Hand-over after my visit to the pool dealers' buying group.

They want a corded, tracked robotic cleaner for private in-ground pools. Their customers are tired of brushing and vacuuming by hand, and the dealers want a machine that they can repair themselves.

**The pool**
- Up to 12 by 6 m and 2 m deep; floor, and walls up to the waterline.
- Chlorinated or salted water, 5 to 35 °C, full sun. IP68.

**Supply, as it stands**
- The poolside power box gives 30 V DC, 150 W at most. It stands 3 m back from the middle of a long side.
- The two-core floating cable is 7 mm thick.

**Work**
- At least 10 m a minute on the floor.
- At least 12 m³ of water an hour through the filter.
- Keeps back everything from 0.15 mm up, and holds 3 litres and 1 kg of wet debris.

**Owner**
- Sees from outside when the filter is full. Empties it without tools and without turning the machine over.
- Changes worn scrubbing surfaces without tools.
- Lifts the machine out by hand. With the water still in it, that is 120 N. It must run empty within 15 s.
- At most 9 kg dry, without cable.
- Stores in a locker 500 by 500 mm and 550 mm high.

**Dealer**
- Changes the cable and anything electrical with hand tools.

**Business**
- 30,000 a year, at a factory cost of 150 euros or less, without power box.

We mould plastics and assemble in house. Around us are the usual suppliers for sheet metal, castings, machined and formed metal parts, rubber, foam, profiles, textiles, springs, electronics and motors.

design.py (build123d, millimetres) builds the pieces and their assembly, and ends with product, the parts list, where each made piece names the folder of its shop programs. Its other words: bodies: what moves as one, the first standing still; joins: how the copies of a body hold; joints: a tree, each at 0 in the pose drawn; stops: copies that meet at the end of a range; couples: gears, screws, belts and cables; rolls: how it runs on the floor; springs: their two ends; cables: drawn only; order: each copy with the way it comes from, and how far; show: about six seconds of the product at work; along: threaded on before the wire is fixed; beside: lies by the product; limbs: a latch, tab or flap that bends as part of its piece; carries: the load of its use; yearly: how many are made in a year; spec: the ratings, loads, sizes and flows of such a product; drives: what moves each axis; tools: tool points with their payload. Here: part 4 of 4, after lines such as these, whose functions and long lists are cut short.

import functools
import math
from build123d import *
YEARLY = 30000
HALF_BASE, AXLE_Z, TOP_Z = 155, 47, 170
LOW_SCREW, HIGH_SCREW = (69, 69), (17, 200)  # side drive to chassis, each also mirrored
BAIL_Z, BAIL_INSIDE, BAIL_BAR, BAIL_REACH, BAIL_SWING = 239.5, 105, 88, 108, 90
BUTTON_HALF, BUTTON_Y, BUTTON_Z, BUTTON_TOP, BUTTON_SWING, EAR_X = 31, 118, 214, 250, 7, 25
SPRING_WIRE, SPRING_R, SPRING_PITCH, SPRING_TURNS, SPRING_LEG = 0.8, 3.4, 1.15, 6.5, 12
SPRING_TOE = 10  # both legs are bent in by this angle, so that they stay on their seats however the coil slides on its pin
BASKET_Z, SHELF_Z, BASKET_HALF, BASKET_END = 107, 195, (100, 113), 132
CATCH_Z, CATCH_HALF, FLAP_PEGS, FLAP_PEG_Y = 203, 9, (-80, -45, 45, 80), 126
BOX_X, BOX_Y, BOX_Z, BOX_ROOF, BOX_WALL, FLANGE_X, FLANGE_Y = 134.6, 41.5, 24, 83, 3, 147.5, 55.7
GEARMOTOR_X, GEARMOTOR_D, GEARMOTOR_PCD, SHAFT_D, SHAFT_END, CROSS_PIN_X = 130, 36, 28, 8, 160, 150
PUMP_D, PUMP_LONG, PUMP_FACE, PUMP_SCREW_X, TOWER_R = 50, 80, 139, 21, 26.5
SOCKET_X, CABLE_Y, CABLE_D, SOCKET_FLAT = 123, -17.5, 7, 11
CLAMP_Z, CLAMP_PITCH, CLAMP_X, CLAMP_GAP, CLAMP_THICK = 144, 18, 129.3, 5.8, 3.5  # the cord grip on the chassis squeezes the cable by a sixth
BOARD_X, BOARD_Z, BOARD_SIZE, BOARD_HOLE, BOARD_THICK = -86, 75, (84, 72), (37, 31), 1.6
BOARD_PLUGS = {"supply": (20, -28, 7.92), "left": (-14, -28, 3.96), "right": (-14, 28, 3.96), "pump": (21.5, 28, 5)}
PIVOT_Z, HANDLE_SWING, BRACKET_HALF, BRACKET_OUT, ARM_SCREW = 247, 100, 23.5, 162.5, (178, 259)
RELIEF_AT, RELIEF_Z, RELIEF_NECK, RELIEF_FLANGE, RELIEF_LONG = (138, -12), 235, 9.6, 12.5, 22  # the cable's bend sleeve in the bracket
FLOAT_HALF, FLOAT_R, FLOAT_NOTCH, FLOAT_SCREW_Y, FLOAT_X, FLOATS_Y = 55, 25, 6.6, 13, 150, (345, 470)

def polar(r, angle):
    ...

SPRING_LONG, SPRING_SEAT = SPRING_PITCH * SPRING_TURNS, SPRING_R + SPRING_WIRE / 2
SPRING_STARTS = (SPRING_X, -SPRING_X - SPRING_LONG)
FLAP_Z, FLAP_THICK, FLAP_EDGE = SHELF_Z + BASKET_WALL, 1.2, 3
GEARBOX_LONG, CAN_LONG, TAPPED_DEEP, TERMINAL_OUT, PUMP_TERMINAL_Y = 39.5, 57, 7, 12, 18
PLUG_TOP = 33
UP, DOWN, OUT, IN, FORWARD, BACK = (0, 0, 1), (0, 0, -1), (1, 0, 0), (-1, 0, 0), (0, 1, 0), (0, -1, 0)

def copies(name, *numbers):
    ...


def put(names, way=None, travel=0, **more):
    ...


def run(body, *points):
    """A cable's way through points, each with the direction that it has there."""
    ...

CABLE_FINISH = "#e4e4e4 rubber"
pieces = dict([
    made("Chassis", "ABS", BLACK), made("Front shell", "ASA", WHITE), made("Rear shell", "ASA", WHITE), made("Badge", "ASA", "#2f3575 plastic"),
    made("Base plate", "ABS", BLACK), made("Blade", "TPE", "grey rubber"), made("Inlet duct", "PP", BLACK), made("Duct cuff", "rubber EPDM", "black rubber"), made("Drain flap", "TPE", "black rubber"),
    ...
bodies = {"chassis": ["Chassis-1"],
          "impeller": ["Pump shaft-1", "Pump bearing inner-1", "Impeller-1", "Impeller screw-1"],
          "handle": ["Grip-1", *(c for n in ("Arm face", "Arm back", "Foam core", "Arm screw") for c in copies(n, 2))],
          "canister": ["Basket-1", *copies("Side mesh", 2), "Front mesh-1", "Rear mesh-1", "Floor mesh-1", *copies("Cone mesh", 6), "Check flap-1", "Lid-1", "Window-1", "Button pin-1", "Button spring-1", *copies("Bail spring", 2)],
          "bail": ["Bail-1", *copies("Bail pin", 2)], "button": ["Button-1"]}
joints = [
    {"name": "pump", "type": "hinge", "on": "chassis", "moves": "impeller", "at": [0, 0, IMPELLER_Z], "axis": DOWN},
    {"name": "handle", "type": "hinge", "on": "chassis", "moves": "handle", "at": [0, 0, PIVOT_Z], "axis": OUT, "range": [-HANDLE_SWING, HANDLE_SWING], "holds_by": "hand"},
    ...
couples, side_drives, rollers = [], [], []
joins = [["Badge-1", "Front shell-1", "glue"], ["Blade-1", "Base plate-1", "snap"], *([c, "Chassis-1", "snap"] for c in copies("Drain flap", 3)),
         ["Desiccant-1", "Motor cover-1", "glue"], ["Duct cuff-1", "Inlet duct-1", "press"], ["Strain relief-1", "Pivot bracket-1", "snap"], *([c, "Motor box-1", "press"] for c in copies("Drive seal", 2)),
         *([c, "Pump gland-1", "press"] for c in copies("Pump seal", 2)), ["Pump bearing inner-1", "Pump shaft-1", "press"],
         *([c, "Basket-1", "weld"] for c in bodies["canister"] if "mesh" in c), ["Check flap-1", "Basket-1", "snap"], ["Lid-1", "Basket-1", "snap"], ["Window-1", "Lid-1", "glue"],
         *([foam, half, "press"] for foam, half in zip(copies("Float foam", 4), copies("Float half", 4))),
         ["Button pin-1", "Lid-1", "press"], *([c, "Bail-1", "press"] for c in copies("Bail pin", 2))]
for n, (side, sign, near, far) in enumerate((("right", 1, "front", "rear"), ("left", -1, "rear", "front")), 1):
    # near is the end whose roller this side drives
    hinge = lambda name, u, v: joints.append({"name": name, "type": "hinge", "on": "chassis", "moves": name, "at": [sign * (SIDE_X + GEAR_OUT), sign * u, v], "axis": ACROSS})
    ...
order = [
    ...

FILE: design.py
    {"group": "base", "steps": [put("Base plate-1"), put("Blade-1", DOWN, 10)]}, put("@base", DOWN, 90), put(copies("Base screw", 4), DOWN, 90),
    {"group": "filter canister", "steps": [
        put("Basket-1"), put("Floor mesh-1", UP, 130), put(copies("Cone mesh", 6), UP, 130),
        put("Side mesh-1", path=[[-20, 0, 3], [0, 0, 130]]), put("Side mesh-2", path=[[20, 0, 3], [0, 0, 130]]), put("Front mesh-1", UP, 130), put("Rear mesh-1", UP, 130), put("Check flap-1", UP, 45),
        {"group": "lid", "steps": [put("Lid-1"), put("Window-1", UP, 25), put(copies("Bail spring", 2), UP, 15), put("Bail-1", UP, 30), put("Bail pin-1", OUT, 25), put("Bail pin-2", IN, 25),
                                   put("Button-1", UP, 45), put("Button spring-1", DOWN, 25), put("Button pin-1", OUT, 65)]},
        put("@lid", UP, 40)]},
    put("@filter canister", UP, 150),
]
for n, (a, b) in enumerate(((1, 2), (3, 4)), 1):
    halves = [{"group": f"float half {k}", "steps": [put(f"Float half-{k}"), put(f"Float foam-{k}", way, 30)]} for k, way in ((a, IN), (b, OUT))]
    order += [{"group": f"float {n}", "steps": [*halves, put(f"@float half {a}"), put(f"@float half {b}", IN, 15), put(f"Float screw-{a}", OUT, 35), put(f"Float screw-{b}", IN, 35)]}, put(f"@float {n}", UP, 60)]


def leads(plug, *ways):
    """The red and the black core from a plug on the board to a motor's or the socket's two terminals."""
    u, v, span = BOARD_PLUGS[plug]
    x, y, top = BOARD_X + u, -v, BOARD_Z - BOARD_THICK
    return [{"d": 1.8, "finish": f"{colour} plastic", "through": run("chassis", (x + dx, y, top), (x + dx, y, top - 12), *way)} for dx, colour, way in zip((-span / 2, span / 2), ("red", "black"), ways)]


TERMINAL_X, PUMP_TERMINAL_Z, SOCKET_PIN_Z = GEARMOTOR_X - GEARBOX_LONG - CAN_LONG - 3, PUMP_FACE - PUMP_LONG - 5, BOX_ROOF + BOX_WALL - 13
# Supply: 30 V DC, 5 A at most, from the poolside box (left out), whose stop button and fault latch cut it; floating cable, plug, socket, J1, fuse 6.3 A.
# 30 V rail: two DRV8870 bridges (3.6 A peak, limited to 2.2 A by their shunts) feed the gearmotors through J2 (left) and J3 (right), 1 A each at 80% duty;
#            a MOSFET with shunt and flywheel diode feeds the pump motor through J4, 2.6 A at 80% duty. JST VH and NV plugs bear 10 A, the 0.75 mm2 cores 8 A.
#            Supply, pump and gearmotors each have a pin span of their own, so that no lead closes a circuit on another kind's header.
# 3.3 V rail: linear regulator, 10 mA, for the microcontroller and the tilt sensor, both on the board. There are no brakes and no encoders.
cables = [
    {"d": CABLE_D, "finish": CABLE_FINISH, "through": [
        ["chassis", [SOCKET_X, CABLE_Y, BOX_ROOF + BOX_WALL + PLUG_TOP], UP], ["chassis", [CLAMP_X - CLAMP_GAP / 2, CABLE_Y, CLAMP_Z], UP], ["chassis", [131, CABLE_Y, TOP_Z], [0.25, 0, 0.97]],
        ["chassis", [137, -8.5, HIGH_SCREW[1]], UP], ["chassis", [*RELIEF_AT, RELIEF_Z - 3], UP], ["chassis", [*RELIEF_AT, RELIEF_Z + RELIEF_LONG], UP],
        ["handle", [175, 0, 300], [0.9, 0.1, 0.4]], ["chassis", [216, 50, 270], [0, 0.8, -0.6]],
        ["chassis", [180, 170, 150], [-0.25, 0.6, -0.75]], ["chassis", [FLOAT_X, FLOATS_Y[0] - FLOAT_HALF - 5, FLOAT_R], FORWARD], ["chassis", [FLOAT_X, FLOATS_Y[1] + FLOAT_HALF + 25, FLOAT_R], FORWARD]]},
    *leads("supply", [(-50, 35, 58), (0, 37, 62), (60, 26, 69), (100, -4, 69), (SOCKET_X - 2.5, CABLE_Y, SOCKET_PIN_Z)], [(-46, 35, 55), (0, 37, 59), (60, 30, 66), (112, 4, 69), (SOCKET_X + 2.5, CABLE_Y, SOCKET_PIN_Z)]),
    *leads("left", [(-88, 28, 50), (-50, 26, 47), (-38, 22, 47), (-TERMINAL_X, TERMINAL_OUT, AXLE_Z)], [(-84, 28, 46), (-50, 22, 30), (-35, 5, 28), (-34, -10, 36), (-TERMINAL_X, -TERMINAL_OUT, AXLE_Z)]),
    *leads("right", [(-88, -32, 50), (-40, -36, 47), (0, -37, 47), (26, -28, 47), (TERMINAL_X, -TERMINAL_OUT, AXLE_Z)], [(-84, -32, 46), (-40, -36, 40), (0, -34, 33), (28, -10, 29), (34, 8, 35), (TERMINAL_X, TERMINAL_OUT, AXLE_Z)]),
    *leads("pump", [(-56, -28, 52), (-25, -25, 50), (0, -PUMP_TERMINAL_Y, PUMP_TERMINAL_Z)], [(-54, -25, 44), (-26, -19, 42), (-14, 4, 46), (0, PUMP_TERMINAL_Y, PUMP_TERMINAL_Z)]),
]

LEG_OUT, LEG_IN = polar(SPRING_LEG, SPRING_TOE)  # the tip of a spring's leg, from the end of its coil
product = {
    "name": "Tracked robotic pool cleaner", "yearly": YEARLY, "pieces": pieces, "bodies": bodies, "joins": joins, "joints": joints, "couples": couples,
    "drives": [*({"joint": f"{side} track", "by": [f"Gearmotor-{n}", f"Gearmotor shaft-{n}"], "rated": 2.5, "peak": 5, "speed": 270} for n, side in ((1, "right"), (2, "left"))),
               {"joint": "pump", "by": ["Pump motor-1", "Pump shaft-1"], "rated": 0.16, "peak": 0.3, "speed": 16800}],
    "tools": [{"on": "Basket-1", "at": [0, 0, BASKET_Z + 30], "payload_kg": 1}],
    "limbs": [{"name": "check flap", "of": "Check flap-1", "box": [[-100, 90, FLAP_Z - 0.5], [100, FLAP_PEG_Y - 4, FLAP_Z + 3]], "at": [0, FLAP_PEG_Y - 4, FLAP_Z + FLAP_THICK / 2], "axis": IN, "range": [0, 45]}],
    "springs": [*({"copy": f"Bail spring-{n}", "from": ["bail", [x + LEG_IN, LEG_OUT, BAIL_Z + SPRING_R]], "to": ["canister", [x + SPRING_LONG - LEG_IN, LEG_OUT, BAIL_Z - SPRING_R]]} for n, x in enumerate(SPRING_STARTS, 1)),
                {"copy": "Button spring-1", "from": ["button", [LEG_IN - SPRING_LONG / 2, BUTTON_Y - SPRING_R, BUTTON_Z + LEG_OUT]], "to": ["canister", [SPRING_LONG / 2 - LEG_IN, BUTTON_Y + SPRING_R, BUTTON_Z + LEG_OUT]]}],
    "rolls": {"along": FORWARD, "wheels": [["right track", "Roller skin-1"], ["left track", "Roller skin-2"]]},
    "beside": [c for n in ("half", "foam", "screw") for c in copies(f"Float {n}", 4)],
    "stops": [{"joint": "handle", "at": HANDLE_SWING, "between": ["Arm face-1", "Rear shell-1"]}, {"joint": "handle", "at": -HANDLE_SWING, "between": ["Arm back-1", "Front shell-1"]},
              {"joint": "button", "at": BUTTON_SWING, "between": ["Button-1", "Lid-1"]}],
    "cables": cables, "order": order,
    "carries": [{"on": ["Grip-1"], "newtons": 120, "way": UP}],  # the robot hangs from its grip, with the water that is still in it
    "show": [{"move": {"roll": -250, "pump": 1440}, "seconds": 1.3, "steady": True}, {"move": {"roll": 0, "pump": 2880}, "seconds": 1.3, "steady": True},
             {"move": {"handle": HANDLE_SWING}, "seconds": 0.8}, {"move": {"button": BUTTON_SWING}, "seconds": 0.3}, {"move": {"bail": BAIL_SWING}, "seconds": 0.5},
             {"move": {"canister": 170}, "seconds": 1}, {"move": {"canister": 0}, "seconds": 0.9}],
    "spec": {"grams": 6500, "size": [430, None, 486], "volts": 30, "watts": 150, "ip": 68},
}
